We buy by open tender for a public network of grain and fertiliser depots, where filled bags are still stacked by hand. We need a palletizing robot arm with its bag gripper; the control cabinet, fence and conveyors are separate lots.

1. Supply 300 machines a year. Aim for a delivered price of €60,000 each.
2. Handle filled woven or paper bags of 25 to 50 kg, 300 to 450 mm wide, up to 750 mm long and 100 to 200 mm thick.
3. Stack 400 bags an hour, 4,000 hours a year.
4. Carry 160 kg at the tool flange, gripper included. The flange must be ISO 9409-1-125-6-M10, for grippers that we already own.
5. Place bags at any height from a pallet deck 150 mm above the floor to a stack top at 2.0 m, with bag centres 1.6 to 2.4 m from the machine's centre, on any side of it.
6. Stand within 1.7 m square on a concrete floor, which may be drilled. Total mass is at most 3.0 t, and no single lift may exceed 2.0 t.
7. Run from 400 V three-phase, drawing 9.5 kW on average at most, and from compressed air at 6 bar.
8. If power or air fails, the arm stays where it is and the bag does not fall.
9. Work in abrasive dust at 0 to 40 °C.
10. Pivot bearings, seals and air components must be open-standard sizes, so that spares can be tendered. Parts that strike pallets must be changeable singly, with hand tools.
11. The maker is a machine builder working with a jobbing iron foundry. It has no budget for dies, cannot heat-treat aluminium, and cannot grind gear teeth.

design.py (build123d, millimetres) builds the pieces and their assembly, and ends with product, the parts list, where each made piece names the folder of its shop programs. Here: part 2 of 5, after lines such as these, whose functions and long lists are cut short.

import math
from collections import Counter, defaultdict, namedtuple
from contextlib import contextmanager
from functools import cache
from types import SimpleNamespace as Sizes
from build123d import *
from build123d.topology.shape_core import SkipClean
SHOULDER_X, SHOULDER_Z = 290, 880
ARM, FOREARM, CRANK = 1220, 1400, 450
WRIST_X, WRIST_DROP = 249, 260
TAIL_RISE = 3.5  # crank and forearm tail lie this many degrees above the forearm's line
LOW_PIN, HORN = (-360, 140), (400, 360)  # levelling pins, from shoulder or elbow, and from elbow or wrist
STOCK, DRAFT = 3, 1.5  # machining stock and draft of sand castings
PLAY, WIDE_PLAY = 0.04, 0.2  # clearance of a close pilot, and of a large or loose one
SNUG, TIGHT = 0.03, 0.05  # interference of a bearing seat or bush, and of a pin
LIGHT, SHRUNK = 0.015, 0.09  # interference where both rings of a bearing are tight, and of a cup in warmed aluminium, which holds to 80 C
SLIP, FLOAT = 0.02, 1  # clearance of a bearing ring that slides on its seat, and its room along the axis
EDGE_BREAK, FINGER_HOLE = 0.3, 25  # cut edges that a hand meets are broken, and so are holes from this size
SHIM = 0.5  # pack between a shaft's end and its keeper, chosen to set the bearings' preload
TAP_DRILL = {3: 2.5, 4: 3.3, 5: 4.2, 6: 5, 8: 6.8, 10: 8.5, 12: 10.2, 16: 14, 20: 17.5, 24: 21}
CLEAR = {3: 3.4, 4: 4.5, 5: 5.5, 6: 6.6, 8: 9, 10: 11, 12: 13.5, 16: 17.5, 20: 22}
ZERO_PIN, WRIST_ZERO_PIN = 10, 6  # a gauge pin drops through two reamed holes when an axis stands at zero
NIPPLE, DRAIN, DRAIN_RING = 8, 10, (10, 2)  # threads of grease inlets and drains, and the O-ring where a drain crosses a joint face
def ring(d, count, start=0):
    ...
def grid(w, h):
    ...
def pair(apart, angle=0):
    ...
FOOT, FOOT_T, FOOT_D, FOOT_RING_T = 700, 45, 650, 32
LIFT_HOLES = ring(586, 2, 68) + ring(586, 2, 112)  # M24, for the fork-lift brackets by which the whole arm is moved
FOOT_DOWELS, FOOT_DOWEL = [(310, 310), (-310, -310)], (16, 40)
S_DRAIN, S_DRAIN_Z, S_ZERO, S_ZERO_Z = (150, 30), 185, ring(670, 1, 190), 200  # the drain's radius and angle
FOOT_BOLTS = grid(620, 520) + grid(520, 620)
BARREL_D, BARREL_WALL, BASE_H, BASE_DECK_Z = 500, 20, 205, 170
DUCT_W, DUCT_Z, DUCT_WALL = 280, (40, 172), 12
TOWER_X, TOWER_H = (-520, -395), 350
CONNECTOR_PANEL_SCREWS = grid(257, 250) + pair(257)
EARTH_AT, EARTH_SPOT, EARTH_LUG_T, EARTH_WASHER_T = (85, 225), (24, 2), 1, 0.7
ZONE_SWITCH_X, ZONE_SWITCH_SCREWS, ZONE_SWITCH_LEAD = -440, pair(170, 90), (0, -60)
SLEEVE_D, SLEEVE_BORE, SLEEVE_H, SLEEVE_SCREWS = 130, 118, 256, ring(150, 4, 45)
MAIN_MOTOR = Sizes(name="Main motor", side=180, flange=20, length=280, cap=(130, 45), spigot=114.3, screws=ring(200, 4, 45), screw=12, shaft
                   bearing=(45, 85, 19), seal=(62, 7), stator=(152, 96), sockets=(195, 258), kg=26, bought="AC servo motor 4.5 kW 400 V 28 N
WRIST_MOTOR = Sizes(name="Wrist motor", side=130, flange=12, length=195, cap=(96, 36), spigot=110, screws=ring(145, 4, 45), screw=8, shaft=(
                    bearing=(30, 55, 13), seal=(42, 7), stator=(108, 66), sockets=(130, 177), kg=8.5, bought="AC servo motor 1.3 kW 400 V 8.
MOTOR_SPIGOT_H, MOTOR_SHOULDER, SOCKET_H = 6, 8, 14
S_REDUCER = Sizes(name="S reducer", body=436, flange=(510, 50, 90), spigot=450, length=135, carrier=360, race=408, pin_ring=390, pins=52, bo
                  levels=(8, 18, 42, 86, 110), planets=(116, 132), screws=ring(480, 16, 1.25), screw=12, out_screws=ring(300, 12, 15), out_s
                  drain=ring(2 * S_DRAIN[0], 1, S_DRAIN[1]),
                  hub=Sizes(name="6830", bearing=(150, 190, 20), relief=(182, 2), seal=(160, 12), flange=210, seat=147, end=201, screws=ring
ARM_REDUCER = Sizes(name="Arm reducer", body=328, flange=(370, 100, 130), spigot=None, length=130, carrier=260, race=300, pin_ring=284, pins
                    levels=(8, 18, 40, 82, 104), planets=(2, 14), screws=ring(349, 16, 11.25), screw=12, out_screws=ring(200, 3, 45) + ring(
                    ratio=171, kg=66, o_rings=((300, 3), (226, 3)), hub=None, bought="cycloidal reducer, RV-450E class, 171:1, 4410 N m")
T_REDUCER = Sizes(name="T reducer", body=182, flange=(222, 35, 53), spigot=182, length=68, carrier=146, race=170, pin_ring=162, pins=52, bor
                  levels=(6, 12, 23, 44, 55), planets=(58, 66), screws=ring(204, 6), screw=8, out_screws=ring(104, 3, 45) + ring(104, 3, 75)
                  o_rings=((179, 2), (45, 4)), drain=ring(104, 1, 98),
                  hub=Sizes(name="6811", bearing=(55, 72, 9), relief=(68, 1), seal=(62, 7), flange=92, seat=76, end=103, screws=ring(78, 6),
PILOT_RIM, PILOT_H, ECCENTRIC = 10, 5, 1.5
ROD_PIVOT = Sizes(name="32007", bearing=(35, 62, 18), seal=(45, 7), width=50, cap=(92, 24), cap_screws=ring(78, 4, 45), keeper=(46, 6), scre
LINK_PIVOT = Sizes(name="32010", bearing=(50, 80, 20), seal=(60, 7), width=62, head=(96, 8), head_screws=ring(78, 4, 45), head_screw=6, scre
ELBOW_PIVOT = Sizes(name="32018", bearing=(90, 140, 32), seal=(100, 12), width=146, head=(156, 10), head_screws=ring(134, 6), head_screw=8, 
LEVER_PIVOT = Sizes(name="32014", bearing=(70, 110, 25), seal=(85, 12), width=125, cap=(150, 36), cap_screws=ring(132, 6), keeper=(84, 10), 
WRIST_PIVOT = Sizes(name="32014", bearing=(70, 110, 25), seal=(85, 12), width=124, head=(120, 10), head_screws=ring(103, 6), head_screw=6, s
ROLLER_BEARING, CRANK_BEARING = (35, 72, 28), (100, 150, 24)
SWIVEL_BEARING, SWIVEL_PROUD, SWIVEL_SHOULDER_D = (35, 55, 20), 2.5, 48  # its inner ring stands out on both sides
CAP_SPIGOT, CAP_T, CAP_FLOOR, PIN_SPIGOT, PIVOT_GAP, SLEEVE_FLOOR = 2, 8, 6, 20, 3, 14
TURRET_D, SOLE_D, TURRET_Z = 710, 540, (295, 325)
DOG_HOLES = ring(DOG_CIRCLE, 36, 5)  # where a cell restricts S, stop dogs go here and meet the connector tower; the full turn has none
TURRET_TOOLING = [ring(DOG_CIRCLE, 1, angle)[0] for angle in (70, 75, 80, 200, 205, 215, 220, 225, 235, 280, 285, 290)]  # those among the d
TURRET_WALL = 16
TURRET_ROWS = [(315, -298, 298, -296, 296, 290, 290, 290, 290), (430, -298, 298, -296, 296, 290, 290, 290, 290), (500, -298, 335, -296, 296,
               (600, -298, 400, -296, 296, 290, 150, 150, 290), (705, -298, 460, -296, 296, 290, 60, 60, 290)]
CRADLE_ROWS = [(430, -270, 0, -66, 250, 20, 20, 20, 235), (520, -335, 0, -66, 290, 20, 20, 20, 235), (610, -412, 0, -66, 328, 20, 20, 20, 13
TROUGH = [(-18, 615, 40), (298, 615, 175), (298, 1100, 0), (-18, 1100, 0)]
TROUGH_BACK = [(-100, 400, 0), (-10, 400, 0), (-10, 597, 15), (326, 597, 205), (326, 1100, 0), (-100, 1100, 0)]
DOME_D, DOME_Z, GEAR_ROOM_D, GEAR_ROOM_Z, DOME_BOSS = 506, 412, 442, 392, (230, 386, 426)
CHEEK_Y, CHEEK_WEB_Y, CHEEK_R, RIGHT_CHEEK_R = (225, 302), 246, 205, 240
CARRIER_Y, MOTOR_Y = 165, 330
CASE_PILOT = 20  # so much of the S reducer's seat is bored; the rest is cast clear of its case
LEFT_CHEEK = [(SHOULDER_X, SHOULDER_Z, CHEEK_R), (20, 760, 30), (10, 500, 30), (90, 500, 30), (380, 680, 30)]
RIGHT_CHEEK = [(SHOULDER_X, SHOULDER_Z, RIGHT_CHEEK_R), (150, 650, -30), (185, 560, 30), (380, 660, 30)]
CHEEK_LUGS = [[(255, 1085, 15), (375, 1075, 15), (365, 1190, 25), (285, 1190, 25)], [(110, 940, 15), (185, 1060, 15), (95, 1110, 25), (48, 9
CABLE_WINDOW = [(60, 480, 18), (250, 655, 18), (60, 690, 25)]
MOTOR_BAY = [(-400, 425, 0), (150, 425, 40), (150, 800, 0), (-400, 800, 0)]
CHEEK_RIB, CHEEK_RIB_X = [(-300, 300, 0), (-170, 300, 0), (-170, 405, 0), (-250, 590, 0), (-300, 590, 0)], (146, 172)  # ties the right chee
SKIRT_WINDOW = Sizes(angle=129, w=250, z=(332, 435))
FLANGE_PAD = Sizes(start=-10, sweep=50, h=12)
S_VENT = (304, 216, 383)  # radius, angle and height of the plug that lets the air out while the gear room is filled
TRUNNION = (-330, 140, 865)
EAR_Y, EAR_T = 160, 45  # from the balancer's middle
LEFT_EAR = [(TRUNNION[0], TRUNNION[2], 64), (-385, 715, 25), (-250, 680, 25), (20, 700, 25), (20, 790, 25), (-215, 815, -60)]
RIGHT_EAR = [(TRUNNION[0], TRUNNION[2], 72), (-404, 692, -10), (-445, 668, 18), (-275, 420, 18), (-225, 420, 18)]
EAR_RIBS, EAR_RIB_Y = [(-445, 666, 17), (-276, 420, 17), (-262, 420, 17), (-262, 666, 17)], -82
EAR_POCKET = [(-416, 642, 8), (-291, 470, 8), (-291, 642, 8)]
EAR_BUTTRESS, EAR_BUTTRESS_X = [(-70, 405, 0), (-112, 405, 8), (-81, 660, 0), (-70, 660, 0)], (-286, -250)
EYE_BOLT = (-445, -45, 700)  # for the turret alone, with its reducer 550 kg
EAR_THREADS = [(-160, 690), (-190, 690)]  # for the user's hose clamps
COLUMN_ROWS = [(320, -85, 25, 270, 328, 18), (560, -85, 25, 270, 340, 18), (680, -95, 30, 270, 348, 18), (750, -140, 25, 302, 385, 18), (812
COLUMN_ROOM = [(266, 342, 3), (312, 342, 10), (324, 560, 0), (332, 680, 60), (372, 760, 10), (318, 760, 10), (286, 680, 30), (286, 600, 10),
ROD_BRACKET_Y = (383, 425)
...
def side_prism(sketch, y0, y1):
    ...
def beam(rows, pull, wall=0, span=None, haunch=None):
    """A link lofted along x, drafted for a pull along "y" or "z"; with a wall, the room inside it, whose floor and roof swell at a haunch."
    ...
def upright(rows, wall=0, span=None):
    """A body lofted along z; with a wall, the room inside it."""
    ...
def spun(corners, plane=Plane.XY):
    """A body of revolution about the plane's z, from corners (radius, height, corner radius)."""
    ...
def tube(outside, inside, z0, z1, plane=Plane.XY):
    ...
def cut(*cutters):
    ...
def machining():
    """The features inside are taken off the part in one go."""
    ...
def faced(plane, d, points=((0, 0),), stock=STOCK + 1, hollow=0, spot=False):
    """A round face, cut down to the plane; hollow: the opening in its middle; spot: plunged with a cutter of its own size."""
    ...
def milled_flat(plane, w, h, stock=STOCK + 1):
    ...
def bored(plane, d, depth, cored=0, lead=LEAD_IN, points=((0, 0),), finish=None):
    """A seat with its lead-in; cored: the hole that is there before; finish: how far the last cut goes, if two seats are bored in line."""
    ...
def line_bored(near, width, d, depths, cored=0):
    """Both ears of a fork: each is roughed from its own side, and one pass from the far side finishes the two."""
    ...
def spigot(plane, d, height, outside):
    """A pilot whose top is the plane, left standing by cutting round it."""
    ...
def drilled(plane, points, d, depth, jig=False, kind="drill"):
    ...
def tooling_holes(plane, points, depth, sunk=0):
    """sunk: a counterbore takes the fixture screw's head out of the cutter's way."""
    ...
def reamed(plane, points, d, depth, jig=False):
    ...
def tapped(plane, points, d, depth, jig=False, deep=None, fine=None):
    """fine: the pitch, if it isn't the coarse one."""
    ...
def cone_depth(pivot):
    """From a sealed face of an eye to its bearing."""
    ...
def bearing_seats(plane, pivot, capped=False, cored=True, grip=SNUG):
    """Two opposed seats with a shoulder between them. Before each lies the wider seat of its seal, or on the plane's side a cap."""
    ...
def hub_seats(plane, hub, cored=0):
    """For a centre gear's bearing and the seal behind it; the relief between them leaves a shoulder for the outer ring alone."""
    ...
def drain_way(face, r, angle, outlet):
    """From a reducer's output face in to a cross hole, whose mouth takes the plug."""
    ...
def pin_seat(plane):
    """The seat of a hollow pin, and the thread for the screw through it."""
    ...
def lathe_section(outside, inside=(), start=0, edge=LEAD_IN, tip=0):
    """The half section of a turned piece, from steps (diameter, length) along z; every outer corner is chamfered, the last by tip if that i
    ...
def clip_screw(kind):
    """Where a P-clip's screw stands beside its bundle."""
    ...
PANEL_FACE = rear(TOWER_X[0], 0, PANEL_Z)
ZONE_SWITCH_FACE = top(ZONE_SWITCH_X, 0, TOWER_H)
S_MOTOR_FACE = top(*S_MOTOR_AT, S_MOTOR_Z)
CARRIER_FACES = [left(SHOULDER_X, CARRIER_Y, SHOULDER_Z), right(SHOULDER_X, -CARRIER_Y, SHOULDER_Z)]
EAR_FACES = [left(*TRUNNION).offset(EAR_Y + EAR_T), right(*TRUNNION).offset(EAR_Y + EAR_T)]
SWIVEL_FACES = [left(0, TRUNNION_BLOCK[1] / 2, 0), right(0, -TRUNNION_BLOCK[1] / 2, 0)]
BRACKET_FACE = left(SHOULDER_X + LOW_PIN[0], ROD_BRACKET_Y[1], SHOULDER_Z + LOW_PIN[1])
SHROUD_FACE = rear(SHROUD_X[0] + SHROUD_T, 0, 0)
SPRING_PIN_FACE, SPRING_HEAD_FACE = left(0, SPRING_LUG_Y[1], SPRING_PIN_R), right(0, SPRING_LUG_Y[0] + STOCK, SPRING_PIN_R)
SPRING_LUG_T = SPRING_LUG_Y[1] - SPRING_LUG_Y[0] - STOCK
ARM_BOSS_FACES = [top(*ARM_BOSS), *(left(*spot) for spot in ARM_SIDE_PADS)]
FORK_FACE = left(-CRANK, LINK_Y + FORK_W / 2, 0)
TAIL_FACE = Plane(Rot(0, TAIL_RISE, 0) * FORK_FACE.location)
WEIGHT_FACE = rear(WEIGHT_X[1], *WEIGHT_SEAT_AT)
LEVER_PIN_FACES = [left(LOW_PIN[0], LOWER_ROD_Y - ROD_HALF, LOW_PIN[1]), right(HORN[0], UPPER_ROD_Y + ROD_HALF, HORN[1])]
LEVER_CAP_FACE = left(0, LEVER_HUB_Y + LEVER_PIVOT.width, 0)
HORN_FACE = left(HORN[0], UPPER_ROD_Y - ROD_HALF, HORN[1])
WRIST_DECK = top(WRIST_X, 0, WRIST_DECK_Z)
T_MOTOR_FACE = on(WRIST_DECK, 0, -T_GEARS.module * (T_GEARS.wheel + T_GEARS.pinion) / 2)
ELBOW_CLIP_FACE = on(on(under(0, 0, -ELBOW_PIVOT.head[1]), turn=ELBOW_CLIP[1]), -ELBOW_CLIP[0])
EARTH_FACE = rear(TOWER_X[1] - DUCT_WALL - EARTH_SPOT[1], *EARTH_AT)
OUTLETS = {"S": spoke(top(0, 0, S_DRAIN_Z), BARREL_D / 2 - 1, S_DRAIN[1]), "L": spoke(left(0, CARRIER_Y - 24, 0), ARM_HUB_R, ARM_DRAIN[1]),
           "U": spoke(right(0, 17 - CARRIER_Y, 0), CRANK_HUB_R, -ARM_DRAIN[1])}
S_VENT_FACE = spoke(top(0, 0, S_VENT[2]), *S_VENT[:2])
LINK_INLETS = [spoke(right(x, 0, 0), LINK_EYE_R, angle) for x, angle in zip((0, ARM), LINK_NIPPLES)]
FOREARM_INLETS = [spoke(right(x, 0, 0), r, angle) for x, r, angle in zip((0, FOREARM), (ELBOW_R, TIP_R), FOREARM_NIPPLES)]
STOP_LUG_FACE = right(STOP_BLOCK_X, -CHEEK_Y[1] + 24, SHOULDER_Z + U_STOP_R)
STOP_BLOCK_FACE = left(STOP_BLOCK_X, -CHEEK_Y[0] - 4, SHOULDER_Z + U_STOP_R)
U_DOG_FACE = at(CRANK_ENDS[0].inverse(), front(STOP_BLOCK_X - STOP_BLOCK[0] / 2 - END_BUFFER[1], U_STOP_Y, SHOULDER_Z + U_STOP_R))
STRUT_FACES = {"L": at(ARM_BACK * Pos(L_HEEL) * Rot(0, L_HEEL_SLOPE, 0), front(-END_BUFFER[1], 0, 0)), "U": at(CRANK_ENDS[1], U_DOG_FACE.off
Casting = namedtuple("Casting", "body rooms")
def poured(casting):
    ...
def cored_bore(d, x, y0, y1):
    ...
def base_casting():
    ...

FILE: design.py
def make_base():
    seat, deck = top(0, 0, BASE_H), under(0, 0, BASE_DECK_Z)
    with BuildPart() as base, machining():
        poured(base_casting())
        tooling_holes(under(0, 0, -STOCK), grid(470, 470), FOOT_T + 6, 10)
        milled_flat(under(0, 0, 0), FOOT + 20, FOOT + 20)
        faced(deck, 340, hollow=SLEEVE_D - 2 * STOCK)
        tapped(deck, SLEEVE_SCREWS, 6, 14)
        faced(seat, BARREL_D + 10, hollow=SLEEVE_D - 2 * STOCK)
        spigot(seat, S_REDUCER.carrier - 2 * PILOT_RIM - WIDE_PLAY, PILOT_H, BARREL_D + 10)
        bored(seat, SLEEVE_D, BASE_H - BASE_DECK_Z + 1, SLEEVE_D - 2 * STOCK)
        drilled(seat, S_REDUCER.out_screws, CLEAR[16], BASE_H - BASE_DECK_Z + 1, jig=True)
        faced(top(0, 0, FOOT_T), 42, FOOT_BOLTS)
        drilled(under(0, 0, 0), FOOT_BOLTS, CLEAR[20], FOOT_T + 3, jig=True)
        milled_flat(top(sum(TOWER_X) / 2, 0, TOWER_H), 150, DUCT_W + 20, 6)
        tapped(ZONE_SWITCH_FACE, ZONE_SWITCH_SCREWS, 6, 12)
        drilled(ZONE_SWITCH_FACE, [ZONE_SWITCH_LEAD], 20, 20, jig=True)
        tapped(under(0, 0, 0), LIFT_HOLES, 24, FOOT_RING_T + 6, jig=True)
        reamed(under(0, 0, 0), mirrored(FOOT_DOWELS), FOOT_DOWEL[0] + SLIP, FOOT_T + 3, jig=True)
        reamed(top(0, 0, S_ZERO_Z), S_ZERO, ZERO_PIN, 15)
        drain_way(seat, *S_DRAIN, OUTLETS["S"])
        tapped(PANEL_FACE, CONNECTOR_PANEL_SCREWS, 6, 13, jig=True)
        cut(tube(EARTH_SPOT[0] + 2, 0, 0, 1, EARTH_FACE))  # ground bright, and masked from the paint
        tapped(EARTH_FACE, [(0, 0)], 6, DUCT_WALL + EARTH_SPOT[1] + 2, jig=True)
    return base.part


@cache
def turret_casting():
    z0, z1 = TURRET_Z
    boss_d, boss_z0, boss_z1 = DOME_BOSS
    ear, inside = (EAR_Y, EAR_Y + EAR_T - 4), (TURRET_ROWS[0][0] + 3, TURRET_ROWS[-1][0] + 20)
    with BuildPart() as shell:
        add(upright(TURRET_ROWS))
        add(upright(CRADLE_ROWS))
        add(upright(TURRET_ROWS, TURRET_WALL, inside) - prism(rounded(CHEEK_RIB), *CHEEK_RIB_X, Plane.YZ), mode=Mode.SUBTRACT)
        add(prism(rounded(TROUGH), -500, -10, Plane.YZ), mode=Mode.SUBTRACT)
        add(upright(CRADLE_ROWS, TURRET_WALL + 1, (465, 690)) - prism(rounded(TROUGH_BACK), -500, 10, Plane.YZ), mode=Mode.SUBTRACT)
        add(side_prism(rounded(MOTOR_BAY), -400, TRUNNION[1] - ear[1] + 8), mode=Mode.SUBTRACT)
        add(Rot(0, 0, SKIRT_WINDOW.angle) * prism(oblong(-SKIRT_WINDOW.w / 2, SKIRT_WINDOW.w / 2, *SKIRT_WINDOW.z, 15), 200, 400, Plane.YZ), mode=Mode.SUBTRACT)
    with BuildPart() as body:
        add(spun([(0, z0 - STOCK), (SOLE_D / 2, z0 - STOCK), (SOLE_D / 2 + 2, z0 + 1), (TURRET_D / 2, z0 + 1), (TURRET_D / 2 - 1, z1, 6), (DOME_D / 2 + 2, z1, 10), (DOME_D / 2, DOME_Z, 22), (boss_d / 2 + 4, DOME_Z), (boss_d / 2 - 5, boss_z1), (0, boss_z1)]))
        add(shell.part)
        add(prism(rounded(APRON_RIM + [(x, -y, r) for x, y, r in APRON_RIM[::-1]]), TURRET_ROWS[-1][0] - 12, TURRET_ROWS[-1][0] + 3))
        # cheeks for the two shoulder reducers; the right one has two lugs, of which the upper carries the crank's stop
        relief = side_prism(oblong(-40, 460, 440, 810, 0) - disc(2 * CHEEK_R - 6, SHOULDER_X, SHOULDER_Z), -CHEEK_WEB_Y, CHEEK_WEB_Y)
        add(side_slab(belt(LEFT_CHEEK), *CHEEK_Y, 12) - relief)
        add(side_slab(belt(RIGHT_CHEEK), -CHEEK_Y[1] + 18, -CHEEK_Y[0], 12) - relief)
        add(side_slab(disc(2 * CHEEK_R, SHOULDER_X, SHOULDER_Z), -CHEEK_Y[1], -CHEEK_Y[1] + 30, 8, -CHEEK_Y[1] + 30))
        for lug in CHEEK_LUGS:
            add(side_slab(rounded(lug), -CHEEK_Y[1] + 24, -CHEEK_Y[0] - 4, 8))
        add(side_slab(belt([(SHOULDER_X, SHOULDER_Z + L_ZERO, 16), (SHOULDER_X, SHOULDER_Z + CHEEK_R - 20, 30)]), *ZERO_EAR_Y, 4))
        add(side_prism(rounded(CABLE_WINDOW), 200, 320), mode=Mode.SUBTRACT)
        # ears for the balancer, and the column that anchors the lower levelling rod
        add(side_slab(belt(LEFT_EAR), TRUNNION[1] + ear[0], TRUNNION[1] + ear[1], 6))
        add(side_slab(belt(RIGHT_EAR), TRUNNION[1] - ear[1], TRUNNION[1] - ear[0], 9))
        add(side_slab(belt(EAR_RIBS), EAR_RIB_Y, EAR_RIB_Y + 36, 6, EAR_RIB_Y + 36) - side_prism(rounded(EAR_POCKET), EAR_RIB_Y - 1, 0))
        add(slab(rounded(EAR_BUTTRESS), *EAR_BUTTRESS_X, plane=Plane.YZ))
        for face in EAR_FACES:
            add(prism(disc(TRUNNION_HEAD[0] + 1), -20, STOCK, face))
        add(upright(COLUMN_ROWS))
        add(side_slab(belt(ROD_BRACKET), ROD_BRACKET_Y[0], ROD_BRACKET_Y[1] + 2, 8))
        add(prism(rounded(COLUMN_ROOM), -68, 0, Plane.YZ), mode=Mode.SUBTRACT)
        # pads: flange, vent, rests, S motor, shroud, eye bolt, buffers, cable bracket
        pad = rounded([(290, z1 - 10, 0), (TURRET_D / 2 - 2, z1 - 10, 0), (TURRET_D / 2 - 3, z1 + FLANGE_PAD.h, 4), (290, z1 + FLANGE_PAD.h, 0)])
        add(Rot(0, 0, FLANGE_PAD.start) * Solid.revolve(Plane.XZ * pad, FLANGE_PAD.sweep, Axis.Z))
        add([tube(32, 0, -65, 0, S_VENT_FACE), *(tube(REST_D, 0, z - 12, CHEEK_LUGS[0][-1][1], top(x, y, 0)) for x, y, z in TURRET_RESTS),
             *(tube(REST_D, 0, y - 12, SIDE_REST_Y, left(x, 0, z)) for x, y, z in SIDE_RESTS)])
        add(prism(oblong(-92, 92, -100, 92, 25), z0 + 8 - S_MOTOR_Z, STOCK, S_MOTOR_FACE))
        add(slab(centred(100, 34, 8, 280, 448), -20, 0, 0, -20, SHROUD_FACE))
        add(slab(disc(56), -55, 0, 5, -25, top(*EYE_BOLT)))
        for spot in APRON_BUFFERS:
            add(slab(disc(END_BUFFER[0] + 2), -28, 2, 5, -15, top(*spot)))
        for axis, face in STRUT_FACES.items():
            add(prism(centred(STRUT, STRUT, 12), -STRUT_ROOTS[axis] - STRUT, 0, face) & upright(TURRET_ROWS, TURRET_WALL / 2, inside))
        add(slab(oblong(105, 205, -75, -25, 10), DOME_Z - 5, boss_z1 + 4 + STOCK, 0, DOME_Z - 5))
        # gear room and cored seats
        add(spun([(0, 0), (GEAR_ROOM_D / 2 + 1, 0), (GEAR_ROOM_D / 2, GEAR_ROOM_Z - 4), (GEAR_ROOM_D / 2 - 4, GEAR_ROOM_Z), (boss_d / 2 + 3, GEAR_ROOM_Z), (boss_d / 2 - 1, boss_z0 - STOCK), (SLEEVE_D / 2 + 4, boss_z0 - STOCK),
                  (SLEEVE_D / 2 + 4, boss_z1 + 1), (0, boss_z1 + 1)]), mode=Mode.SUBTRACT)
        add(spun([(0, -142), (30, -142), (30, -128), (60, -128, 5), (60, -22), (54, -16), (54, 10), (0, 10)], S_MOTOR_FACE), mode=Mode.SUBTRACT)
        add(side_prism(disc(ARM_REDUCER.body - 2 * STOCK, SHOULDER_X, SHOULDER_Z), -320, 320), mode=Mode.SUBTRACT)
        add(tube(S_REDUCER.spigot + 2 * STOCK, 0, z0 + CASE_PILOT, BASE_H + S_REDUCER.length + STOCK), mode=Mode.SUBTRACT)
        add([tube(ARM_REDUCER.flange[0] + 2 * STOCK, 0, ARM_REDUCER.flange[1] + STOCK, 150, face) for face in CARRIER_FACES]
            + [tube(TRUNNION_D - 2 * STOCK, 0, -EAR_T - 1, STOCK + 1, face) for face in EAR_FACES] + [tube(ROD_PIVOT.seal[0] - 2 * STOCK, 0, -44, STOCK, BRACKET_FACE)], mode=Mode.SUBTRACT)
    return Casting(body.part, [])


def make_turret():
    z0, z1 = TURRET_Z
    sole, boss = under(0, 0, z0), under(0, 0, DOME_BOSS[1])
    with BuildPart() as turret, machining():
        poured(turret_casting())
        tooling_holes(under(0, 0, z0 + 1), mirrored(TURRET_TOOLING), z1 - z0)
        tooling_holes(right(SHOULDER_X, -CHEEK_Y[1] + 18, SHOULDER_Z), ring(440, 18, 10)[:4] + ring(440, 18, 110)[:4], 62)
        faced(sole, SOLE_D + 10, hollow=GEAR_ROOM_D)
        bored(sole, S_REDUCER.spigot, CASE_PILOT + 1, GEAR_ROOM_D)
        tapped(sole, mirrored(S_REDUCER.screws), 12, 24)
        reamed(sole, mirrored(S_ZERO), ZERO_PIN, z1 - z0 + 2)
        faced(boss, DOME_BOSS[0] + 6, hollow=SLEEVE_D + 8)
        hub_seats(boss, S_REDUCER.hub, SLEEVE_D + 8)
        tapped(sole, [(x, y) for x, y in DOG_HOLES if not -170 < x < 90], 10, z1 - z0 + FLANGE_PAD.h + 3, jig=True)
        for x, y, z in TURRET_RESTS:
            faced(top(x, y, z), REST_D + 10, stock=CHEEK_LUGS[0][-1][1] - z)
        for x, y, z in SIDE_RESTS:
            faced(left(x, y, z), REST_D + 10, stock=SIDE_REST_Y - y)
        tapped(S_VENT_FACE, [(0, 0)], DRAIN, 14, jig=True, deep=S_VENT[0] - GEAR_ROOM_D / 2 + 2)
        milled_flat(on(S_MOTOR_FACE, 0, -4), 188, 196)
        bored(S_MOTOR_FACE, MAIN_MOTOR.spigot, 22, 108)
        tapped(S_MOTOR_FACE, MAIN_MOTOR.screws, 12, 24)
        milled_flat(top(155, -50, DOME_BOSS[2] + 4), 110, 60)
        tapped(top(0, 0, DOME_BOSS[2] + 4), CABLE_BRACKET_SCREWS, 8, 16)
        faced(top(0, 0, DOME_Z - 1), 34, S_GREASE, 2)
        tapped(top(0, 0, DOME_Z - 1), S_GREASE, NIPPLE, DOME_Z - GEAR_ROOM_Z + 2)
        tapped(top(*EYE_BOLT), [(0, 0)], 20, 35, jig=True)
        for spot in APRON_BUFFERS:
            faced(top(*spot), END_BUFFER[0] + 4)
            tapped(top(*spot), [(0, 0)], 10, 18)
        for face in STRUT_FACES.values():
            tapped(face, [(0, 0)], 10, 18, jig=True)
        drilled(STOP_LUG_FACE, STOP_SCREWS, CLEAR[12], STOP_BLOCK_FACE.origin.Y - STOP_LUG_FACE.origin.Y + 1, jig=True)
        reamed(left(SHOULDER_X, ZERO_EAR_Y[1], SHOULDER_Z + L_ZERO), [(0, 0)], ZERO_PIN, ZERO_EAR_Y[1] - ZERO_EAR_Y[0] + 2)
        reamed(right(SHOULDER_X - U_ZERO, -CHEEK_Y[1] + 18, SHOULDER_Z), [(0, 0)], ZERO_PIN, CHEEK_Y[1] - CHEEK_Y[0] - 16)
        tapped(left(0, TRUNNION[1] + EAR_Y + EAR_T - 4, 0), mirrored(EAR_THREADS), 10, 18, jig=True)
        for face in CARRIER_FACES:
            flange_d, seat, _ = ARM_REDUCER.flange
            faced(face.offset(seat), flange_d + 2, hollow=ARM_REDUCER.body - 2 * STOCK)
            bored(face.offset(seat), ARM_REDUCER.body, CARRIER_Y + seat - CHEEK_Y[0] + 1, ARM_REDUCER.body - 2 * STOCK)
            tapped(face.offset(seat), ARM_REDUCER.screws, 12, CARRIER_Y + seat - CHEEK_Y[0] + 4)
        for face in EAR_FACES:
            faced(face, TRUNNION_HEAD[0] + 8, hollow=TRUNNION_D - 10)
            bored(face, TRUNNION_D, EAR_T + 1, TRUNNION_D - 2 * STOCK)
            tapped(face, TRUNNION_SCREWS, 8, 16)
        faced(BRACKET_FACE, BRACKET_PIN_HEAD[0] + 4)
        bored(BRACKET_FACE, ROD_PIVOT.seal[0], ROD_BRACKET_Y[1] - ROD_BRACKET_Y[0] + 1, ROD_PIVOT.seal[0] - 2 * STOCK)
        tapped(BRACKET_FACE, BRACKET_PIN_SCREWS, 6, 14)
        tapped(SHROUD_FACE, [(-y, z) for y, z in SHROUD_SCREWS], 6, 14, jig=True)
    return turret.part


def side_window(x, z):
    return side_prism(centred(*SIDE_WINDOW, SIDE_WINDOW[1] / 2 - 2, x, z), -150, -30)


def clip_boss(x, y, z, root):
    """A pad on a link's right side for a P-clip and its screw."""
    return side_slab(centred(40, 64, 14, x, z + 8), y - STOCK, root, 0, root)

@cache
def lower_arm_casting():
    y0, y1, slot_end = ARM_FOOT_SLOT
    half, slot_start = ARM_HEAD_SLOT
    with BuildPart() as body:
        add(beam(ARM_ROWS, "z"))
        add(spun([(0, ARM_RIGHT_Y - STOCK), (ARM_HUB_R, ARM_RIGHT_Y - STOCK, 14), (ARM_HUB_R, CARRIER_Y + STOCK, 4), (0, CARRIER_Y + STOCK)], left(0, 0, 0)))
        add(spun([(0, -ELBOW_EAR_Y - STOCK), (ELBOW_EAR_R, -ELBOW_EAR_Y - STOCK, 14), (ELBOW_EAR_R, ELBOW_EAR_Y + STOCK, 14), (0, ELBOW_EAR_Y + STOCK)], left(ARM, 0, 0)))
        add(side_slab(belt([(0, SPRING_PIN_R, 42), (-60, 70, 20), (90, 70, 20)]), SPRING_LUG_Y[0], SPRING_LUG_Y[1] + 2, 6))
        add(slab(centred(ARM_COVER[0] + 8, ARM_COVER[1] + 8, 14), -15, STOCK, 0, -15, top(*ARM_COVER_AT)))
        for at in ARM_BUFFERS:
            add(slab(disc(56), -22, 2, 3, -22, top(*at)))
        add(slab(centred(36, 56, 8), -14, 0, 2, -14, top(*ARM_BACK_PAD)))
        add([slab(disc(24), -14, 0, 2, -14, face) for face in ARM_BOSS_FACES])
    rooms = [beam(ARM_ROWS, "z", ARM_WALL, (slot_end - 25, slot_start + 25), ARM_HAUNCH),
             prism(oblong(-170, slot_end, y0, y1, 30), -160, 160),
             prism(oblong(slot_start, ARM + 150, -half, half, 24), -160, 160),
             prism(centred(ARM_COVER[0] - 50, ARM_COVER[1] - 50, 20), -40, 20, top(*ARM_COVER_AT)),
             side_window(*ARM_SIDE_WINDOW),
             side_prism(belt(ARM_FOOT_ROOM), -85, 118),
             cored_bore(ELBOW_PIVOT.seal[0], ARM, -150, 150), cored_bore(CRANK_BEARING[1] - 14, 0, ARM_RIGHT_Y - 15, ARM_RIGHT_Y + CRANK_BEARING[2] - STOCK)]
    return Casting(body.part, rooms)


def carrier_seat(plane, outside):
    """The pilot and threads for a shoulder reducer's output."""
    faced(plane, outside)
    spigot(plane, ARM_REDUCER.carrier - 2 * PILOT_RIM - PLAY, PILOT_H, outside)
    tapped(plane, ARM_REDUCER.out_screws, 16, 27, jig=True)


def clip_seat(plane):
    milled_flat(on(plane, 0, 8), 50, 74)
    tapped(plane, clip_screw("Arm clip"), 6, 14)


def rim_on(piece, plane):
    """The outer edges of the largest face that lies in the plane."""
    level = piece.faces().filter_by(GeomType.PLANE).filter_by(plane).filter_by(lambda face: plane.contains(face.center(), 0.001))
    return level.sort_by(SortBy.AREA)[-1].outer_wire().edges()


def make_lower_arm():
    hub, cover = right(0, ARM_RIGHT_Y, 0), top(*ARM_COVER_AT)
    with BuildPart() as arm:
        with machining():
            poured(lower_arm_casting())
            for wall, across in ((left(0, 152, 0), 35), (right(0, -132, 0), -35), (top(0, 0, 98), 0), (under(0, 0, -140), 0)):
                tooling_holes(wall, [(x, across) for x in (300, 480, 700 if across else 800)], 60)
            carrier_seat(left(0, CARRIER_Y, 0), ARM_REDUCER.carrier + 30)
            drain_way(left(0, CARRIER_Y, 0), *ARM_DRAIN, OUTLETS["L"])
            reamed(left(L_ZERO, ARM_ROWS[1][2], 0), [(0, 0)], ZERO_PIN, ARM_WALL + 5)
            faced(SPRING_PIN_FACE, 96)
            bored(SPRING_PIN_FACE, ROLLER_BEARING[0], SPRING_LUG_T + STOCK + 1)
            faced(SPRING_HEAD_FACE, SPRING_PIN_HEAD[0] + 2, spot=True)
            faced(hub, 2 * ARM_HUB_R + 6)
            bored(hub, CRANK_BEARING[1] + SLIP, CRANK_BEARING[2] + FLOAT)
            bored(hub.offset(-CRANK_BEARING[2] - FLOAT), CRANK_BEARING[1] - 14, 3, lead=0)
            for ear in (left(ARM, ELBOW_EAR_Y, 0), right(ARM, -ELBOW_EAR_Y, 0)):
                faced(ear, 2 * ELBOW_EAR_R + 6)
            line_bored(left(ARM, ELBOW_EAR_Y, 0), 2 * ELBOW_EAR_Y, ELBOW_PIVOT.seal[0], [ELBOW_EAR_Y - ARM_HEAD_SLOT[0] + 1] * 2, ELBOW_PIVOT.seal[0] - 2 * STOCK)
            tapped(right(ARM, -ELBOW_EAR_Y, 0), ELBOW_PIVOT.head_screws, 8, 18)
            milled_flat(cover, ARM_COVER[0] + 16, ARM_COVER[1] + 16)
            tapped(cover, ARM_COVER_SCREWS, 6, 12)
            tapped(on(left(*ARM_THREADS), turn=90), CLAMP_THREADS, 6, ARM_WALL + 5, jig=True)
            tapped(on(top(*ARM_BACK_PAD), turn=90), CLAMP_THREADS, 6, 10, jig=True)
            for face in ARM_BOSS_FACES:
                tapped(face, [(0, 0)], 6, 10, jig=True)
            for at in ARM_BUFFERS:
                faced(top(*at), 58)
                tapped(top(*at), [(0, 0)], 10, 32)
        # The rims of the pads, the hub and both forks are dressed at the bench
        pads = [cover, *(top(*at) for at in ARM_BUFFERS), left(0, CARRIER_Y - PILOT_H, 0), left(0, ARM_HEAD_SLOT[0], 0), left(0, -ARM_HEAD_SLOT[0], 0)]
        rims = [edge for pad in pads for edge in rim_on(arm, pad)]
        for cheek in (left(0, y, 0) for y in ARM_FOOT_SLOT[:2]):
            rims += [edge for edge in rim_on(arm, cheek) if edge.geom_type != GeomType.LINE and (edge.center() - cheek.origin).length > ARM_HUB_R - 1]
        with SkipClean():
            fillet(rims, EDGE_BREAK)
    return arm.part


def link_slot():
    """The gap of a fork for the rear link."""
    half = LINK_PIVOT.width / 2 + PIVOT_GAP
    return LINK_Y - half, LINK_Y + half


def fork_bosses(face):
    return slab(disc(2 * LINK_EYE_R - 14), -FORK_W - STOCK, STOCK, plane=face)


def fork_seats(near):
    """Both ears of a fork, bored for a link shaft."""
    for face in (near, back(near, FORK_W)):
        faced(face, 2 * LINK_EYE_R - 8, stock=2 * STOCK)
    line_bored(near, FORK_W, LINK_PIVOT.seal[0], [(FORK_W - LINK_PIVOT.width) / 2] * 2)
    tapped(near, LINK_PIVOT.head_screws, 6, 14)


@cache
def crank_casting():
    y0, y1 = CRANK_HUB_Y
    stub = CRANK_BEARING[0] / 2 + 9
    with BuildPart() as body:
        add(spun([(0, y0), (CRANK_HUB_R - 2, y0, 8), (CRANK_HUB_R, y1, 10), (stub + 1, y1), (stub, ARM_RIGHT_Y + CRANK_BEARING[2] + STOCK), (0, ARM_RIGHT_Y + CRANK_BEARING[2] + STOCK)], left(0, 0, 0)))
        add(side_slab(belt(CRANK_WEB), LINK_Y - FORK_W / 2 + 3, y1 - 3, 6))
        add(side_slab(belt(CRANK_BLOCK), LINK_Y - FORK_W / 2 + 1, LINK_Y + FORK_W / 2 - 1, 10))
        add(side_slab(rounded(CRANK_TAIL), -150, -100, 8))
        add(slab(centred(*WEIGHT_SEAT, 15), -WEIGHT_FLANGE_T, STOCK, 6, STOCK, WEIGHT_FACE))
        add(fork_bosses(FORK_FACE))
        add(prism(oblong(y0 + 2 - U_STOP_Y, y1 - 12 - U_STOP_Y, CRANK_HUB_R - 25 - U_STOP_R, U_DOG[1] - U_STOP_R, 10), -U_DOG[0], 0, U_DOG_FACE))
        for z in (-102, -156):  # lightening pockets, with a rib between them
            add(slab(centred(130, 40, 14, -385, -z), -FORK_W + 45, 2, 5, 2, left(0, FORK_FACE.origin.Y, 0)), mode=Mode.SUBTRACT)
        add(slab(disc(ARM_REDUCER.body + 14), STOCK, 60, 0, 60, right(0, -CARRIER_Y, 0)), mode=Mode.SUBTRACT)
        add(side_prism(rounded([(-600, -76, 0), (-374, -76, 40), (-190, 110, 0), (-190, 200, 0), (-600, 200, 0)]), *link_slot()), mode=Mode.SUBTRACT)
        add(side_prism(rounded(CRANK_ROOM), LINK_Y - 29, LINK_Y + 29), mode=Mode.SUBTRACT)
    return Casting(body.part, [])


def make_crank():
    stub = left(0, ARM_RIGHT_Y + CRANK_BEARING[2], 0)
    with BuildPart() as crank, machining():
        poured(crank_casting())
        tooling_holes(left(0, CRANK_HUB_Y[1], 0), pair(364, 90), 88)
        tooling_holes(left(0, -100, 0), [(-520, 215)], 52)
        carrier_seat(right(0, -CARRIER_Y, 0), ARM_REDUCER.body + 6)
        drain_way(right(0, -CARRIER_Y, 0), ARM_DRAIN[0], -ARM_DRAIN[1], OUTLETS["U"])
        reamed(right(0, LINK_Y - FORK_W / 2 + 3, 0), ring(2 * U_ZERO, 1, 180 + TAIL_RISE), ZERO_PIN, 15)
        faced(stub, CRANK_BEARING[0] + 30)
        spigot(stub, CRANK_BEARING[0] + LIGHT, CRANK_BEARING[2], CRANK_BEARING[0] + 44)
        fork_seats(FORK_FACE)
        tooling_holes(WEIGHT_FACE.offset(STOCK), [(u, v) for u in (8, 36, 64) for v in (-14, 14)], WEIGHT_FLANGE_T + 4, 10)
        milled_flat(WEIGHT_FACE, WEIGHT_SEAT[0] + 24, WEIGHT_SEAT[1] + 24)
        drilled(WEIGHT_FACE, WEIGHT_SCREWS, CLEAR[16], WEIGHT_FLANGE_T + 1, jig=True)
    return crank.part


@cache
def counterweight_casting():
    (x0, x1), (y0, y1), (z0, z1) = WEIGHT_X, WEIGHT_Y, WEIGHT_Z
    run, rise = WEIGHT_CHAMFER
    with BuildPart() as body:
        extrude(Plane.XY.offset(z0) * rounded([(x1 - 18, y1, 0), (x0, y1, 0), (x0, y0, WEIGHT_CORNER_R), (x1 - 18, y0, 0)]), z1 - z0)
        add(side_prism(rounded([(x0 - run, z0 + 2 * rise, 0), (x0 - run, z0 - rise, 0), (x0 + 2 * run, z0 - rise, 0)]), y0 - 10, y1 + 10), mode=Mode.SUBTRACT)
        fillet([e for e in body.edges() if not (e.geom_type == GeomType.LINE and abs(e.tangent_at().Z) > 0.9 and y0 + 1 < e.center().Y + 2 * (e.center().X < x1 - 20) < y1)], 16)
        add(slab(centred(*WEIGHT_SEAT, 15), -40, STOCK, 0, -40, back(WEIGHT_FACE)))
    t = WEIGHT_WALL
    with BuildPart() as room:  # cored to the thickest wall that the foundry pours
        extrude(Plane.XY.offset(z0 + t) * rounded([(x1 - 10 - t, y1 - t, 8), (x0 + t, y1 - t, 8), (x0 + t, y0 + t, 120), (x1 - 10 - t, y0 + t, 8)]), z1 - z0 - 2 * t)
        add(side_prism(rounded([(x0 - run, z0 + 2 * rise + 60, 0), (x0 - run, z0 - rise + 60, 0), (x0 + 2 * run, z0 - rise + 60, 0)]), y0, y1), mode=Mode.SUBTRACT)
        add(prism(centred(64, 60, 12, 10), -80, 20, back(WEIGHT_FACE)))
    return Casting(body.part, [room.part])


def make_counterweight():
    with BuildPart() as weight, machining():
        poured(counterweight_casting())
        tooling_holes(front(WEIGHT_X[1] - 18, 0, 0), WEIGHT_TOOLING, 50)
        tooling_holes(rear(WEIGHT_X[0], 0, 0), [(-y, z) for y, z in WEIGHT_TOOLING], 80)
        milled_flat(back(WEIGHT_FACE), WEIGHT_SEAT[0] + 24, WEIGHT_SEAT[1] + 24)
        tapped(back(WEIGHT_FACE), WEIGHT_SCREWS, 16, 40)
    return weight.part


@cache
def rear_link_casting():
    half = LINK_PIVOT.width / 2 + STOCK
    with BuildPart() as body:
        add(side_slab(belt(LINK_OUTLINE), -LINK_T / 2, LINK_T / 2, 7))
        for x in (0, ARM):
            add(side_slab(disc(2 * LINK_EYE_R, x), -half, half, 4))
    return Casting(body.part, [cored_bore(LINK_PIVOT.bearing[1] - 8, x, -half - 20, half + 20) for x in (0, ARM)])


def make_rear_link():
    x, z, d = LINK_LIFT_HOLE
    with BuildPart() as link, machining():
        poured(rear_link_casting())
        tooling_holes(right(0, -LINK_T / 2, 0), [(120, 60), (ARM / 2, 150), (ARM - 120, 60)], LINK_T + 2)
        bored(right(x, -LINK_T / 2, z), d, LINK_T + 1, lead=0)
        for x in (0, ARM):
            face = left(x, LINK_PIVOT.width / 2, 0)
            faced(face, 2 * LINK_EYE_R + 6)
            faced(back(face, LINK_PIVOT.width), 2 * LINK_EYE_R + 6)
            bearing_seats(face, LINK_PIVOT)
        for inlet in LINK_INLETS:
            tapped(inlet, [(0, 0)], NIPPLE, 10, jig=True, deep=26)
    return link.part


@cache
def forearm_casting():
    elbow, tip = ELBOW_PIVOT.width / 2 + STOCK, WRIST_PIVOT.width / 2 + STOCK
    with BuildPart() as body:
        add(beam(FOREARM_ROWS, "y"))
        add(side_slab(belt(ELBOW_LUG), -60, 60, 14))
        fillet(edges().sort_by_distance(ELBOW_ROOT)[0], ELBOW_BLEND)
        add(side_slab(disc(176), -elbow, elbow, 4))
        add(side_slab(disc(2 * TIP_R, FOREARM), -tip, tip, 8))
        add(side_slab(rounded(TIP_LUG), -23, 23, 10))
        add(slab(disc(2 * LINK_EYE_R + 2), -FORK_W + 1, -1, 8, plane=TAIL_FACE))
        add(fork_bosses(TAIL_FACE))
        for at in FOREARM_CLIPS:
            add(clip_boss(*at, -60))
    rooms = [beam(FOREARM_ROWS, "y", FOREARM_WALL, FOREARM_HOLLOW, FOREARM_HAUNCH),
             Rot(0, TAIL_RISE, 0) * side_prism(rounded([(-540, -90, 0), (-200, -90, 0), (-410, 90, 40), (-540, 130, 0)]), *link_slot()),
             *(side_window(*at) for at in FOREARM_WINDOWS),
             cored_bore(ELBOW_PIVOT.bearing[1] - 8, 0, -90, 90), cored_bore(WRIST_PIVOT.bearing[1] - 8, FOREARM, -90, 90)]
    return Casting(body.part, rooms)


def make_forearm():
    with BuildPart() as forearm, machining():
        poured(forearm_casting())
        tooling_holes(right(0, -23, 0), [(1165, -85), (1270, -78)], 48)
        for wall, z in ((left(0, 80, 0), -165), (right(0, -80, 0), 165)):
            tooling_holes(wall, [(60, z), (200, z)], 30)
        for x, pivot in ((0, ELBOW_PIVOT), (FOREARM, WRIST_PIVOT)):
            face = left(x, pivot.width / 2, 0)
            faced(face, pivot.bearing[1] + 50)
            faced(back(face, pivot.width), pivot.bearing[1] + 50)
            bearing_seats(face, pivot, grip=SHRUNK)
        for inlet in FOREARM_INLETS:
            tapped(inlet, [(0, 0)], NIPPLE, 10, jig=True, deep=32)
        fork_seats(TAIL_FACE)
        for at in FOREARM_CLIPS:
            clip_seat(right(*at))
    return forearm.part


@cache
def elbow_lever_casting():
    y0, y1 = LEVER_Y
    with BuildPart() as body:
        add(side_slab(belt(LEVER_OUTLINE), y0, y1, 9, y0 + 10))
        add(side_slab(belt(LEVER_POCKET), y0 - 1, y1 - 16, 6, y0 - 1), mode=Mode.SUBTRACT)
        add(side_slab(disc(2 * LEVER_HUB_R), LEVER_HUB_Y - STOCK, y1 - 12, 6, y1 - 12))
        add(side_slab(disc(62, *LOW_PIN), y1 - 12, LEVER_PIN_FACES[0].origin.Y + STOCK, 4, y1 - 12))
        add(side_slab(disc(62, *HORN), LEVER_PIN_FACES[1].origin.Y - STOCK, y1 - 12, 0, y1 - 12))
    return Casting(body.part, [cored_bore(LEVER_PIVOT.bearing[1] - 8, 0, LEVER_HUB_Y - 20, y1 + 20)])


def make_elbow_lever():
    with BuildPart() as lever, machining():
        poured(elbow_lever_casting())
        tooling_holes(right(0, LEVER_Y[0], 0), [(-270, 110), (20, 110), (320, 315)], LEVER_Y[1] - LEVER_Y[0] + 2)
        faced(LEVER_CAP_FACE, LEVER_PIVOT.cap[0] + 2, stock=LEVER_Y[1] - LEVER_CAP_FACE.origin.Y + 1)
        faced(back(LEVER_CAP_FACE, LEVER_PIVOT.width), 2 * LEVER_HUB_R + 6)
        bearing_seats(LEVER_CAP_FACE, LEVER_PIVOT, capped=True, grip=SHRUNK)
        for face in LEVER_PIN_FACES:
            faced(face, 92)
            pin_seat(face)
    return lever.part


@cache
def wrist_body_casting():
    outside, inside, hem = SKIRT
    axis = top(WRIST_X, 0, 0)
    with BuildPart() as body:
        add(side_slab(belt(WRIST_SIDE), *WRIST_SIDE_Y, 9))
        add(side_slab(rounded(WRIST_POCKET), WRIST_SIDE_Y[0] - 1, WRIST_SIDE_Y[1] - 20, 8, WRIST_SIDE_Y[0] - 1), mode=Mode.SUBTRACT)
        add(slab(rounded(WRIST_PLAN), WRIST_SEAT_Z - STOCK, WRIST_DECK_Z + STOCK, 6))
        add([prism(rounded(outline), WRIST_SEAT_Z - 5, WRIST_ROOF_Z - 2) for outline in WRIST_RELIEFS], mode=Mode.SUBTRACT)
        add(prism(oblong(-54, 30, -174, -132, 8), 99, 120, Plane.YZ), mode=Mode.SUBTRACT)
        add(upright(HOOD_ROWS))
        add(side_slab(centred(*WRIST_PAD[:2], 8, *WRIST_THREADS[0]), WRIST_SIDE_Y[1] - 2, WRIST_SIDE_Y[1] + WRIST_PAD[2], 2, WRIST_SIDE_Y[1] - 2))
        add(side_slab(belt(WRIST_EAR), WRIST_EAR_Y[0] - 2, WRIST_EAR_Y[1], 7))
        add(side_slab(disc(124), -WRIST_EAR_Y[1], WRIST_BOSS_Y + STOCK, 3))
        add(side_slab(disc(84, *HORN), WRIST_SIDE_Y[1] - 20, HORN_FACE.origin.Y + STOCK, 4, WRIST_SIDE_Y[1] - 20))
        add(side_slab(oblong(WRIST_CLIP[0] - 22, WRIST_CLIP[0] + 22, WRIST_DECK_Z - 30, WRIST_CLIP[2] + 36, 12), WRIST_CLIP[1] - STOCK, WRIST_CLIP[1] + 22, 3))
        add(spun([(inside / 2 + 1, hem), (outside / 2 - 1, hem, 3), (outside / 2 + 1, WRIST_SEAT_Z + 8), (inside / 2, WRIST_SEAT_Z + 8)], axis))
        # gear room
        add(tube(T_REDUCER.spigot - 2 * STOCK, 0, hem, WRIST_ROOF_Z, axis), mode=Mode.SUBTRACT)
        add(tube(84 - 2 * STOCK, 0, -54, STOCK + 1, T_MOTOR_FACE), mode=Mode.SUBTRACT)
        add(cored_bore(WRIST_PIVOT.seal[0], 0, -150, 200), mode=Mode.SUBTRACT)
    return Casting(body.part, [])


def make_wrist_body():
    seat, roof = under(WRIST_X, 0, WRIST_SEAT_Z), under(WRIST_X, 0, WRIST_ROOF_Z)
    boss, ear = left(0, WRIST_BOSS_Y, 0), right(0, WRIST_EAR_Y[0], 0)
    with BuildPart() as wrist, machining():
        poured(wrist_body_casting())
        tooling_holes(top(0, 0, WRIST_DECK_Z + STOCK), [(150, -155), (130, -130), (334, -125), (335, -155), (130, 92)], 32)
        tooling_holes(left(0, WRIST_SIDE_Y[1], 0), [(150, 20), (300, 70), (330, -170)], 24)
        faced(seat, T_REDUCER.flange[0] + 2, hollow=T_REDUCER.spigot - 2 * STOCK)
        bored(seat, T_REDUCER.spigot, 17, T_REDUCER.spigot - 2 * STOCK)
        tapped(seat, T_REDUCER.screws, 8, 20)
        hub_seats(roof, T_REDUCER.hub)
        milled_flat(on(WRIST_DECK, 0, -72), 144, 258)
        bored(WRIST_DECK, 50, 10)
        tapped(WRIST_DECK, UNION_SCREWS, 5, 11)
        tapped(WRIST_DECK, T_GREASE, NIPPLE, 27)
        reamed(rear(WRIST_X - SKIRT[0] / 2, 0, T_ZERO_Z - WRIST_DROP), [(0, 0)], WRIST_ZERO_PIN, 12, jig=True)
        bored(T_MOTOR_FACE, WRIST_MOTOR.spigot, MOTOR_SPIGOT_H + 1)
        bored(T_MOTOR_FACE.offset(-MOTOR_SPIGOT_H - 1), 84, 50, lead=0)
        tapped(T_MOTOR_FACE, WRIST_MOTOR.screws, 8, 16)
        faced(boss, 130)
        tapped(boss, WRIST_PIVOT.head_screws, 6, 14)
        faced(ear, 100)
        line_bored(boss, WRIST_BOSS_Y - WRIST_EAR_Y[0], WRIST_PIVOT.seal[0], (WRIST_BOSS_Y + WRIST_EAR_Y[1] + 1, WRIST_EAR_Y[1] - WRIST_EAR_Y[0] + 1), WRIST_PIVOT.seal[0] - 2 * STOCK)
        faced(HORN_FACE, 92)
        pin_seat(HORN_FACE)
        clip_seat(right(*WRIST_CLIP))
        for face in (*(left(x, WRIST_SIDE_Y[1] + rise, z) for (x, z), rise in zip(WRIST_THREADS, (WRIST_PAD[2], 0))), *(front(*at) for at in HOOD_THREADS)):
            tapped(face, CLAMP_THREADS, 6, 12, jig=True)
    return wrist.part


@cache
def motor_plate_casting():
    """Around the shoulder axis, from the reducer's flange outward."""
    r, pad = ARM_REDUCER.flange[0] / 2 - 1, MOTOR_Y - CARRIER_Y - ARM_REDUCER.length
    with BuildPart() as body:
        add(slab(disc(2 * r), -PILOT_H - STOCK, MOTOR_PLATE_T + 2, 3, -PILOT_H - STOCK))
        add(slab(centred(190, 190, 24), MOTOR_PLATE_T, pad + STOCK, 0, MOTOR_PLATE_T))
        fillet([e for e in body.edges().filter_by_position(Axis.Z, MOTOR_PLATE_T + 1.9, MOTOR_PLATE_T + 2.1) if e.position_at(0).length < 150], 6)
    return Casting(body.part, [tube(MOTOR_PLATE_BORE - 2 * STOCK, 0, -30, pad + 25)])


def make_motor_plate():
    pad, rim, pilot = top(0, 0, MOTOR_Y - CARRIER_Y - ARM_REDUCER.length), top(0, 0, MOTOR_PLATE_T), under(0, 0, -PILOT_H)
    with BuildPart() as plate, machining():
        poured(motor_plate_casting())
        tooling_holes(pilot.offset(STOCK), ring(330, 4), MOTOR_PLATE_T + 12, 14)
        faced(pilot, ARM_REDUCER.flange[0] + 6, hollow=MOTOR_PLATE_BORE - 2 * STOCK)
        bored(pilot, MOTOR_PLATE_BORE, pad.origin.Z + PILOT_H - MOTOR_SPIGOT_H, MOTOR_PLATE_BORE - 2 * STOCK, 0)
        spigot(pilot, ARM_REDUCER.race - PLAY, PILOT_H, ARM_REDUCER.flange[0] + 6)
        milled_flat(pad, 200, 200)
        bored(pad, MAIN_MOTOR.spigot, MOTOR_SPIGOT_H + 2, MOTOR_PLATE_BORE - 2 * STOCK)
        tapped(pad, MAIN_MOTOR.screws, 12, 24)
        faced(rim, 22, ARM_REDUCER.screws + ARM_GREASE)
        drilled(rim, ARM_REDUCER.screws, CLEAR[12], MOTOR_PLATE_T + 1)
        tapped(rim, ARM_GREASE, NIPPLE, 12)
        drilled(pilot, mirrored(ARM_GREASE), TAP_DRILL[NIPPLE], 9)
    return plate.part


@cache
def balancer_housing_casting():
    (x0, x1), r, wall = BALANCER_X, BALANCER_D / 2, BALANCER_WALL
    length, width, height = TRUNNION_BLOCK
    mouth = BALANCER_MOUTH / 2 - STOCK
    with BuildPart() as body:
        add(spun([(0, x0), (r, x0, 24), (r, x1 + STOCK), (0, x1 + STOCK)], Plane.YZ))
        add(slab(centred(length, width + 4 * STOCK, 8), -height / 2, height / 2, 5))
    rib = [(r - wall, -60), (TRUNNION_RIB_D / 2, -35), (TRUNNION_RIB_D / 2, 35), (r - wall, 60)]  # backs the trunnion bearings
    room = spun([(0, x0 + wall), (r - wall, x0 + wall, 12), *rib, (r - wall, x1 - 60), (mouth, x1 - 40), (mouth, x1 + 30), (0, x1 + 30)], Plane.YZ)
    return Casting(body.part, [room + cored_bore(SWIVEL_SHOULDER_D, 0, -width / 2 - 1, width / 2 + 1)])


def make_balancer_housing():
    mouth, end = front(BALANCER_X[1], 0, 0), rear(BALANCER_X[0], 0, 0)
    with BuildPart() as housing, machining():
        poured(balancer_housing_casting())
        tooling_holes(end, ring(56, 3, 180), BALANCER_WALL + 2)
        for wall in (left(0, BALANCER_D / 2, 0), right(0, -BALANCER_D / 2, 0)):
            tooling_holes(wall, [(-110, 0), (170, 0)], BALANCER_WALL + 2)  # they stay open as vents
        faced(mouth, BALANCER_D + 6, hollow=BALANCER_MOUTH - 2 * STOCK)
        bored(mouth, BALANCER_MOUTH, 46, BALANCER_MOUTH - 2 * STOCK)
        tapped(mouth, NOSE_SCREWS, 10, 24)
        reamed(end, [(0, 0)], GUIDE_D, BALANCER_WALL + 2, jig=True)
        tapped(end, END_COVER_SCREWS, 6, BALANCER_WALL + 2, jig=True)
        for face in SWIVEL_FACES:
            milled_flat(face, TRUNNION_BLOCK[0] + 10, TRUNNION_BLOCK[2] + 10, 2 * STOCK + 1)
            bored(face, SWIVEL_BEARING[1] - SNUG, SWIVEL_BEARING[2], SWIVEL_SHOULDER_D - 2 * STOCK)
            bored(face.offset(-SWIVEL_BEARING[2]), SWIVEL_SHOULDER_D, 9, SWIVEL_SHOULDER_D - 2 * STOCK, 0)
    return housing.part


@cache
def balancer_nose_casting():
    r, seat, tip = BALANCER_D / 2, -PILOT_H - STOCK, NOSE_L + STOCK
    with BuildPart() as body:
        add(spun([(0, seat - 12), (70, seat - 12), (72, seat, 4), (r, seat), (r - 1, 22, 10), (56, 34, 12), (53, tip, 4), (0, tip)]))
    return Casting(body.part, [tube(PISTON_ROD_D + 4 - 2 * STOCK, 0, seat - 30, tip + 20)])

def make_balancer_nose():
    boss, tip, inner = under(0, 0, -PILOT_H - 12), top(0, 0, NOSE_L), SPRINGS["Inner spring"]
    with BuildPart() as nose, machining():
        poured(balancer_nose_casting())
        tooling_holes(under(0, 0, -PILOT_H - STOCK), ring(183, 4), 44, 10)  # they stay open as vents
        faced(boss, 150)
        spigot(boss, inner.outer - 2 * inner.wire - 3, 12, BALANCER_D + 6)
        spigot(under(0, 0, -PILOT_H), BALANCER_MOUTH - WIDE_PLAY, PILOT_H, BALANCER_D + 6)
        faced(tip, 130)
        bored(tip, NOSE_BUSH[1], NOSE_BUSH[2] + WIPER_W, PISTON_ROD_D - 2)
        bored(boss, PISTON_ROD_D + 4, 45, PISTON_ROD_D - 2, 0)
        faced(top(0, 0, 15), 26, NOSE_SCREWS, 12)
        drilled(top(0, 0, 15), NOSE_SCREWS, CLEAR[10], 16)
    return nose.part


# ======== Turned pieces of the pivots; what they hold inside is ========
def cone_face(pivot):
    """From a pivot's middle to the outer face of an inner ring."""
    return pivot.width / 2 - cone_depth(pivot)


def make_headed_shaft(head, screws, screw, steps, end_screw):
    """A shaft from its head at z = 0; a screw in its end sets the bearings against the first shoulder."""
    with BuildPart() as shaft:
        revolve(lathe_section([head, *steps], start=-head[1]), Axis.Z)
        tapped(top(0, 0, sum(length for _, length in steps)), [(0, 0)], end_screw, 2 * end_screw)
        drilled(under(0, 0, -head[1]), screws, CLEAR[screw], head[1] + 0.5)
    return shaft.part


def make_pivot_shaft(pivot, ear, beyond, *nose):
    """It slides through both cones, as in a wheel hub, so that it goes in and out by hand and the shim alone sets the preload."""
    steps = [(pivot.seal[0] - PLAY, ear - cone_face(pivot)), (pivot.bearing[0] - SLIP, 2 * cone_face(pivot)), (pivot.bearing[0] - PLAY, beyond), *nose]
    return make_headed_shaft(pivot.head, pivot.head_screws, pivot.head_screw, steps, pivot.screw)


def make_link_shaft():
    return make_pivot_shaft(LINK_PIVOT, FORK_W / 2, FORK_W / 2 - cone_face(LINK_PIVOT) - SLEEVE_FLOOR - SHIM)


def make_wrist_shaft():
    return make_pivot_shaft(WRIST_PIVOT, WRIST_BOSS_Y, -WRIST_EAR_Y[0] - cone_face(WRIST_PIVOT) - SLEEVE_FLOOR - SHIM)


def make_elbow_shaft():
    """Its end screw preloads the lever's and the forearm's bearings in series."""
    step = ELBOW_EAR_Y - 12
    with BuildPart() as shaft:
        add(make_pivot_shaft(ELBOW_PIVOT, ELBOW_EAR_Y, step - cone_face(ELBOW_PIVOT), (LEVER_PIVOT.bearing[0] - SLIP, LEVER_CAP_FACE.origin.Y - CAP_SPIGOT - SHIM - step)))
        tapped(ELBOW_CLIP_FACE, clip_screw("Arm clip"), 6, 12, jig=True)
    return shaft.part


def journal(pivot):
    return pivot.bearing[0] - SLIP, pivot.width - cone_depth(pivot) - CAP_SPIGOT - SHIM


def make_bracket_pin():
    collar = ROD_BRACKET_Y[1] - LOWER_ROD_Y - cone_face(ROD_PIVOT)
    return make_headed_shaft(BRACKET_PIN_HEAD, BRACKET_PIN_SCREWS, 6, [(ROD_PIVOT.seal[0] - PLAY, collar), journal(ROD_PIVOT)], ROD_PIVOT.screw)


def make_clamp_sleeve(pivot, ear):
    """Runs in the far ear and presses the inner rings together."""
    length = ear - cone_face(pivot)
    with BuildPart() as sleeve:
        revolve(lathe_section([(pivot.seal[0] - PLAY, length)], [(pivot.bearing[0], length - SLEEVE_FLOOR), (CLEAR[pivot.screw], SLEEVE_FLOOR)]), Axis.Z)
    return sleeve.part


def make_link_sleeve():
    return make_clamp_sleeve(LINK_PIVOT, FORK_W / 2)


def make_wrist_sleeve():
    return make_clamp_sleeve(WRIST_PIVOT, -WRIST_EAR_Y[0])


def make_elbow_sleeve():
    body, nose = ELBOW_EAR_Y + 5 - cone_face(ELBOW_PIVOT), LEVER_HUB_Y + cone_depth(LEVER_PIVOT) - ELBOW_EAR_Y - 5
    with BuildPart() as sleeve:
        revolve(lathe_section([(ELBOW_PIVOT.seal[0] - PLAY, body), (LEVER_PIVOT.seal[0] - PLAY, nose)], [(ELBOW_PIVOT.bearing[0], body - 14), (LEVER_PIVOT.bearing[0] + 1, nose + 14)]), Axis.Z)
    return sleeve.part


def make_rod_pin():
    steps = [(ROD_PIVOT.bearing[0] + TIGHT, PIN_SPIGOT), (ROD_PIVOT.seal[0] - PLAY, PIVOT_GAP + cone_depth(ROD_PIVOT)), journal(ROD_PIVOT)]
    with BuildPart() as pin:
        revolve(lathe_section(steps, [(CLEAR[12], sum(length for _, length in steps))], -PIN_SPIGOT), Axis.Z)
    return pin.part


def make_spring_pin():
    """Slides through lug, spacer and eye from the right, where the built robot leaves room to draw it by the thread in its head. Its 18 kN bend it by 95 MPa."""
    length = SPRING_LUG_T + SPRING_SPACER_L + ROLLER_BEARING[2] - FLOAT
    with BuildPart() as pin:
        revolve(lathe_section([SPRING_PIN_HEAD, (ROLLER_BEARING[0] - SLIP, length)], start=-SPRING_PIN_HEAD[1]), Axis.Z)
        for face in (top(0, 0, length), under(0, 0, -SPRING_PIN_HEAD[1])):
            tapped(face, [(0, 0)], 12, 22)
    return pin.part


def make_spring_spacer():
    with BuildPart() as spacer:
        revolve(lathe_section([(SPRING_PIN_HEAD[0] + 1, SPRING_SPACER_L)], [(ROLLER_BEARING[0] + WIDE_PLAY, SPRING_SPACER_L)], edge=0.5), Axis.Z)
    return spacer.part


def make_trunnion():
    """Bolted into the turret's ear, and drawn by the thread in its head. Its 9 kN ask 18 MPa of the ear's bore and 27 MPa of its journal."""
    body = EAR_Y + EAR_T - TRUNNION_BLOCK[1] / 2 - SWIVEL_PROUD
    steps = [TRUNNION_BOSS, TRUNNION_HEAD, (TRUNNION_D - SLIP, body), (SWIVEL_BEARING[0] + LIGHT, SWIVEL_BEARING[2] + 2 * SWIVEL_PROUD)]
    with BuildPart() as pin:
        revolve(lathe_section(steps, start=-TRUNNION_BOSS[1] - TRUNNION_HEAD[1]), Axis.Z)
        tapped(under(0, 0, -TRUNNION_BOSS[1] - TRUNNION_HEAD[1]), [(0, 0)], 12, 20)
        drilled(under(0, 0, -TRUNNION_HEAD[1]), TRUNNION_SCREWS, CLEAR[8], TRUNNION_HEAD[1] + 0.5)
    return pin.part


def make_keeper(pivot=ROD_PIVOT):
    with BuildPart() as keeper:
        revolve(lathe_section([pivot.keeper], [(CLEAR[pivot.screw], pivot.keeper[1])]), Axis.Z)
    return keeper.part


def make_lever_keeper():
    return make_keeper(LEVER_PIVOT)


def make_pinion_keeper():
    return make_keeper(Sizes(keeper=(30, 4), screw=WRIST_MOTOR.end_screw))


def make_bearing_cap(pivot):
    """Grease from the nipple in its crown passes both bearings and leaves by the seal."""
    (d, height), seat = pivot.cap, pivot.bearing[1]
    with BuildPart() as cap:
        outside = [(seat - 3 * PLAY, CAP_SPIGOT), (d, CAP_T), (seat, height - CAP_T)]
        revolve(lathe_section(outside, [(seat - 7, CAP_SPIGOT + height - CAP_FLOOR), (0, CAP_FLOOR)], -CAP_SPIGOT), Axis.Z)
        drilled(top(0, 0, CAP_T), pivot.cap_screws, CLEAR[6], CAP_T + 0.5)
        tapped(top(0, 0, height), [(0, 0)], NIPPLE, CAP_FLOOR + 3)
    return cap.part


def make_rod_cap():
    return make_bearing_cap(ROD_PIVOT)


def make_lever_cap():
    return make_bearing_cap(LEVER_PIVOT)


def make_stop_block():
    """On the inner face of the right cheek's upper lug; it carries the buffer that ends the forearm's way down."""
    w, h, t = STOP_BLOCK
    with BuildPart() as block:
        extrude(centred(w, h, 0), t)
        tapped(under(0, 0, 0), STOP_SCREWS, 12, 24)
        tapped(rear(-w / 2, 0, U_STOP_Y - STOP_BLOCK_FACE.origin.Y), [(0, 0)], 10, 18)
    return block.part


# ======== Gears and the hollow axes ========
def hobbed(module, teeth, width):
    cut(prism(disc(module * (teeth + 6)), -1, width + 1) - prism(gear_outline(module, teeth, 0.1), -2, width + 2))
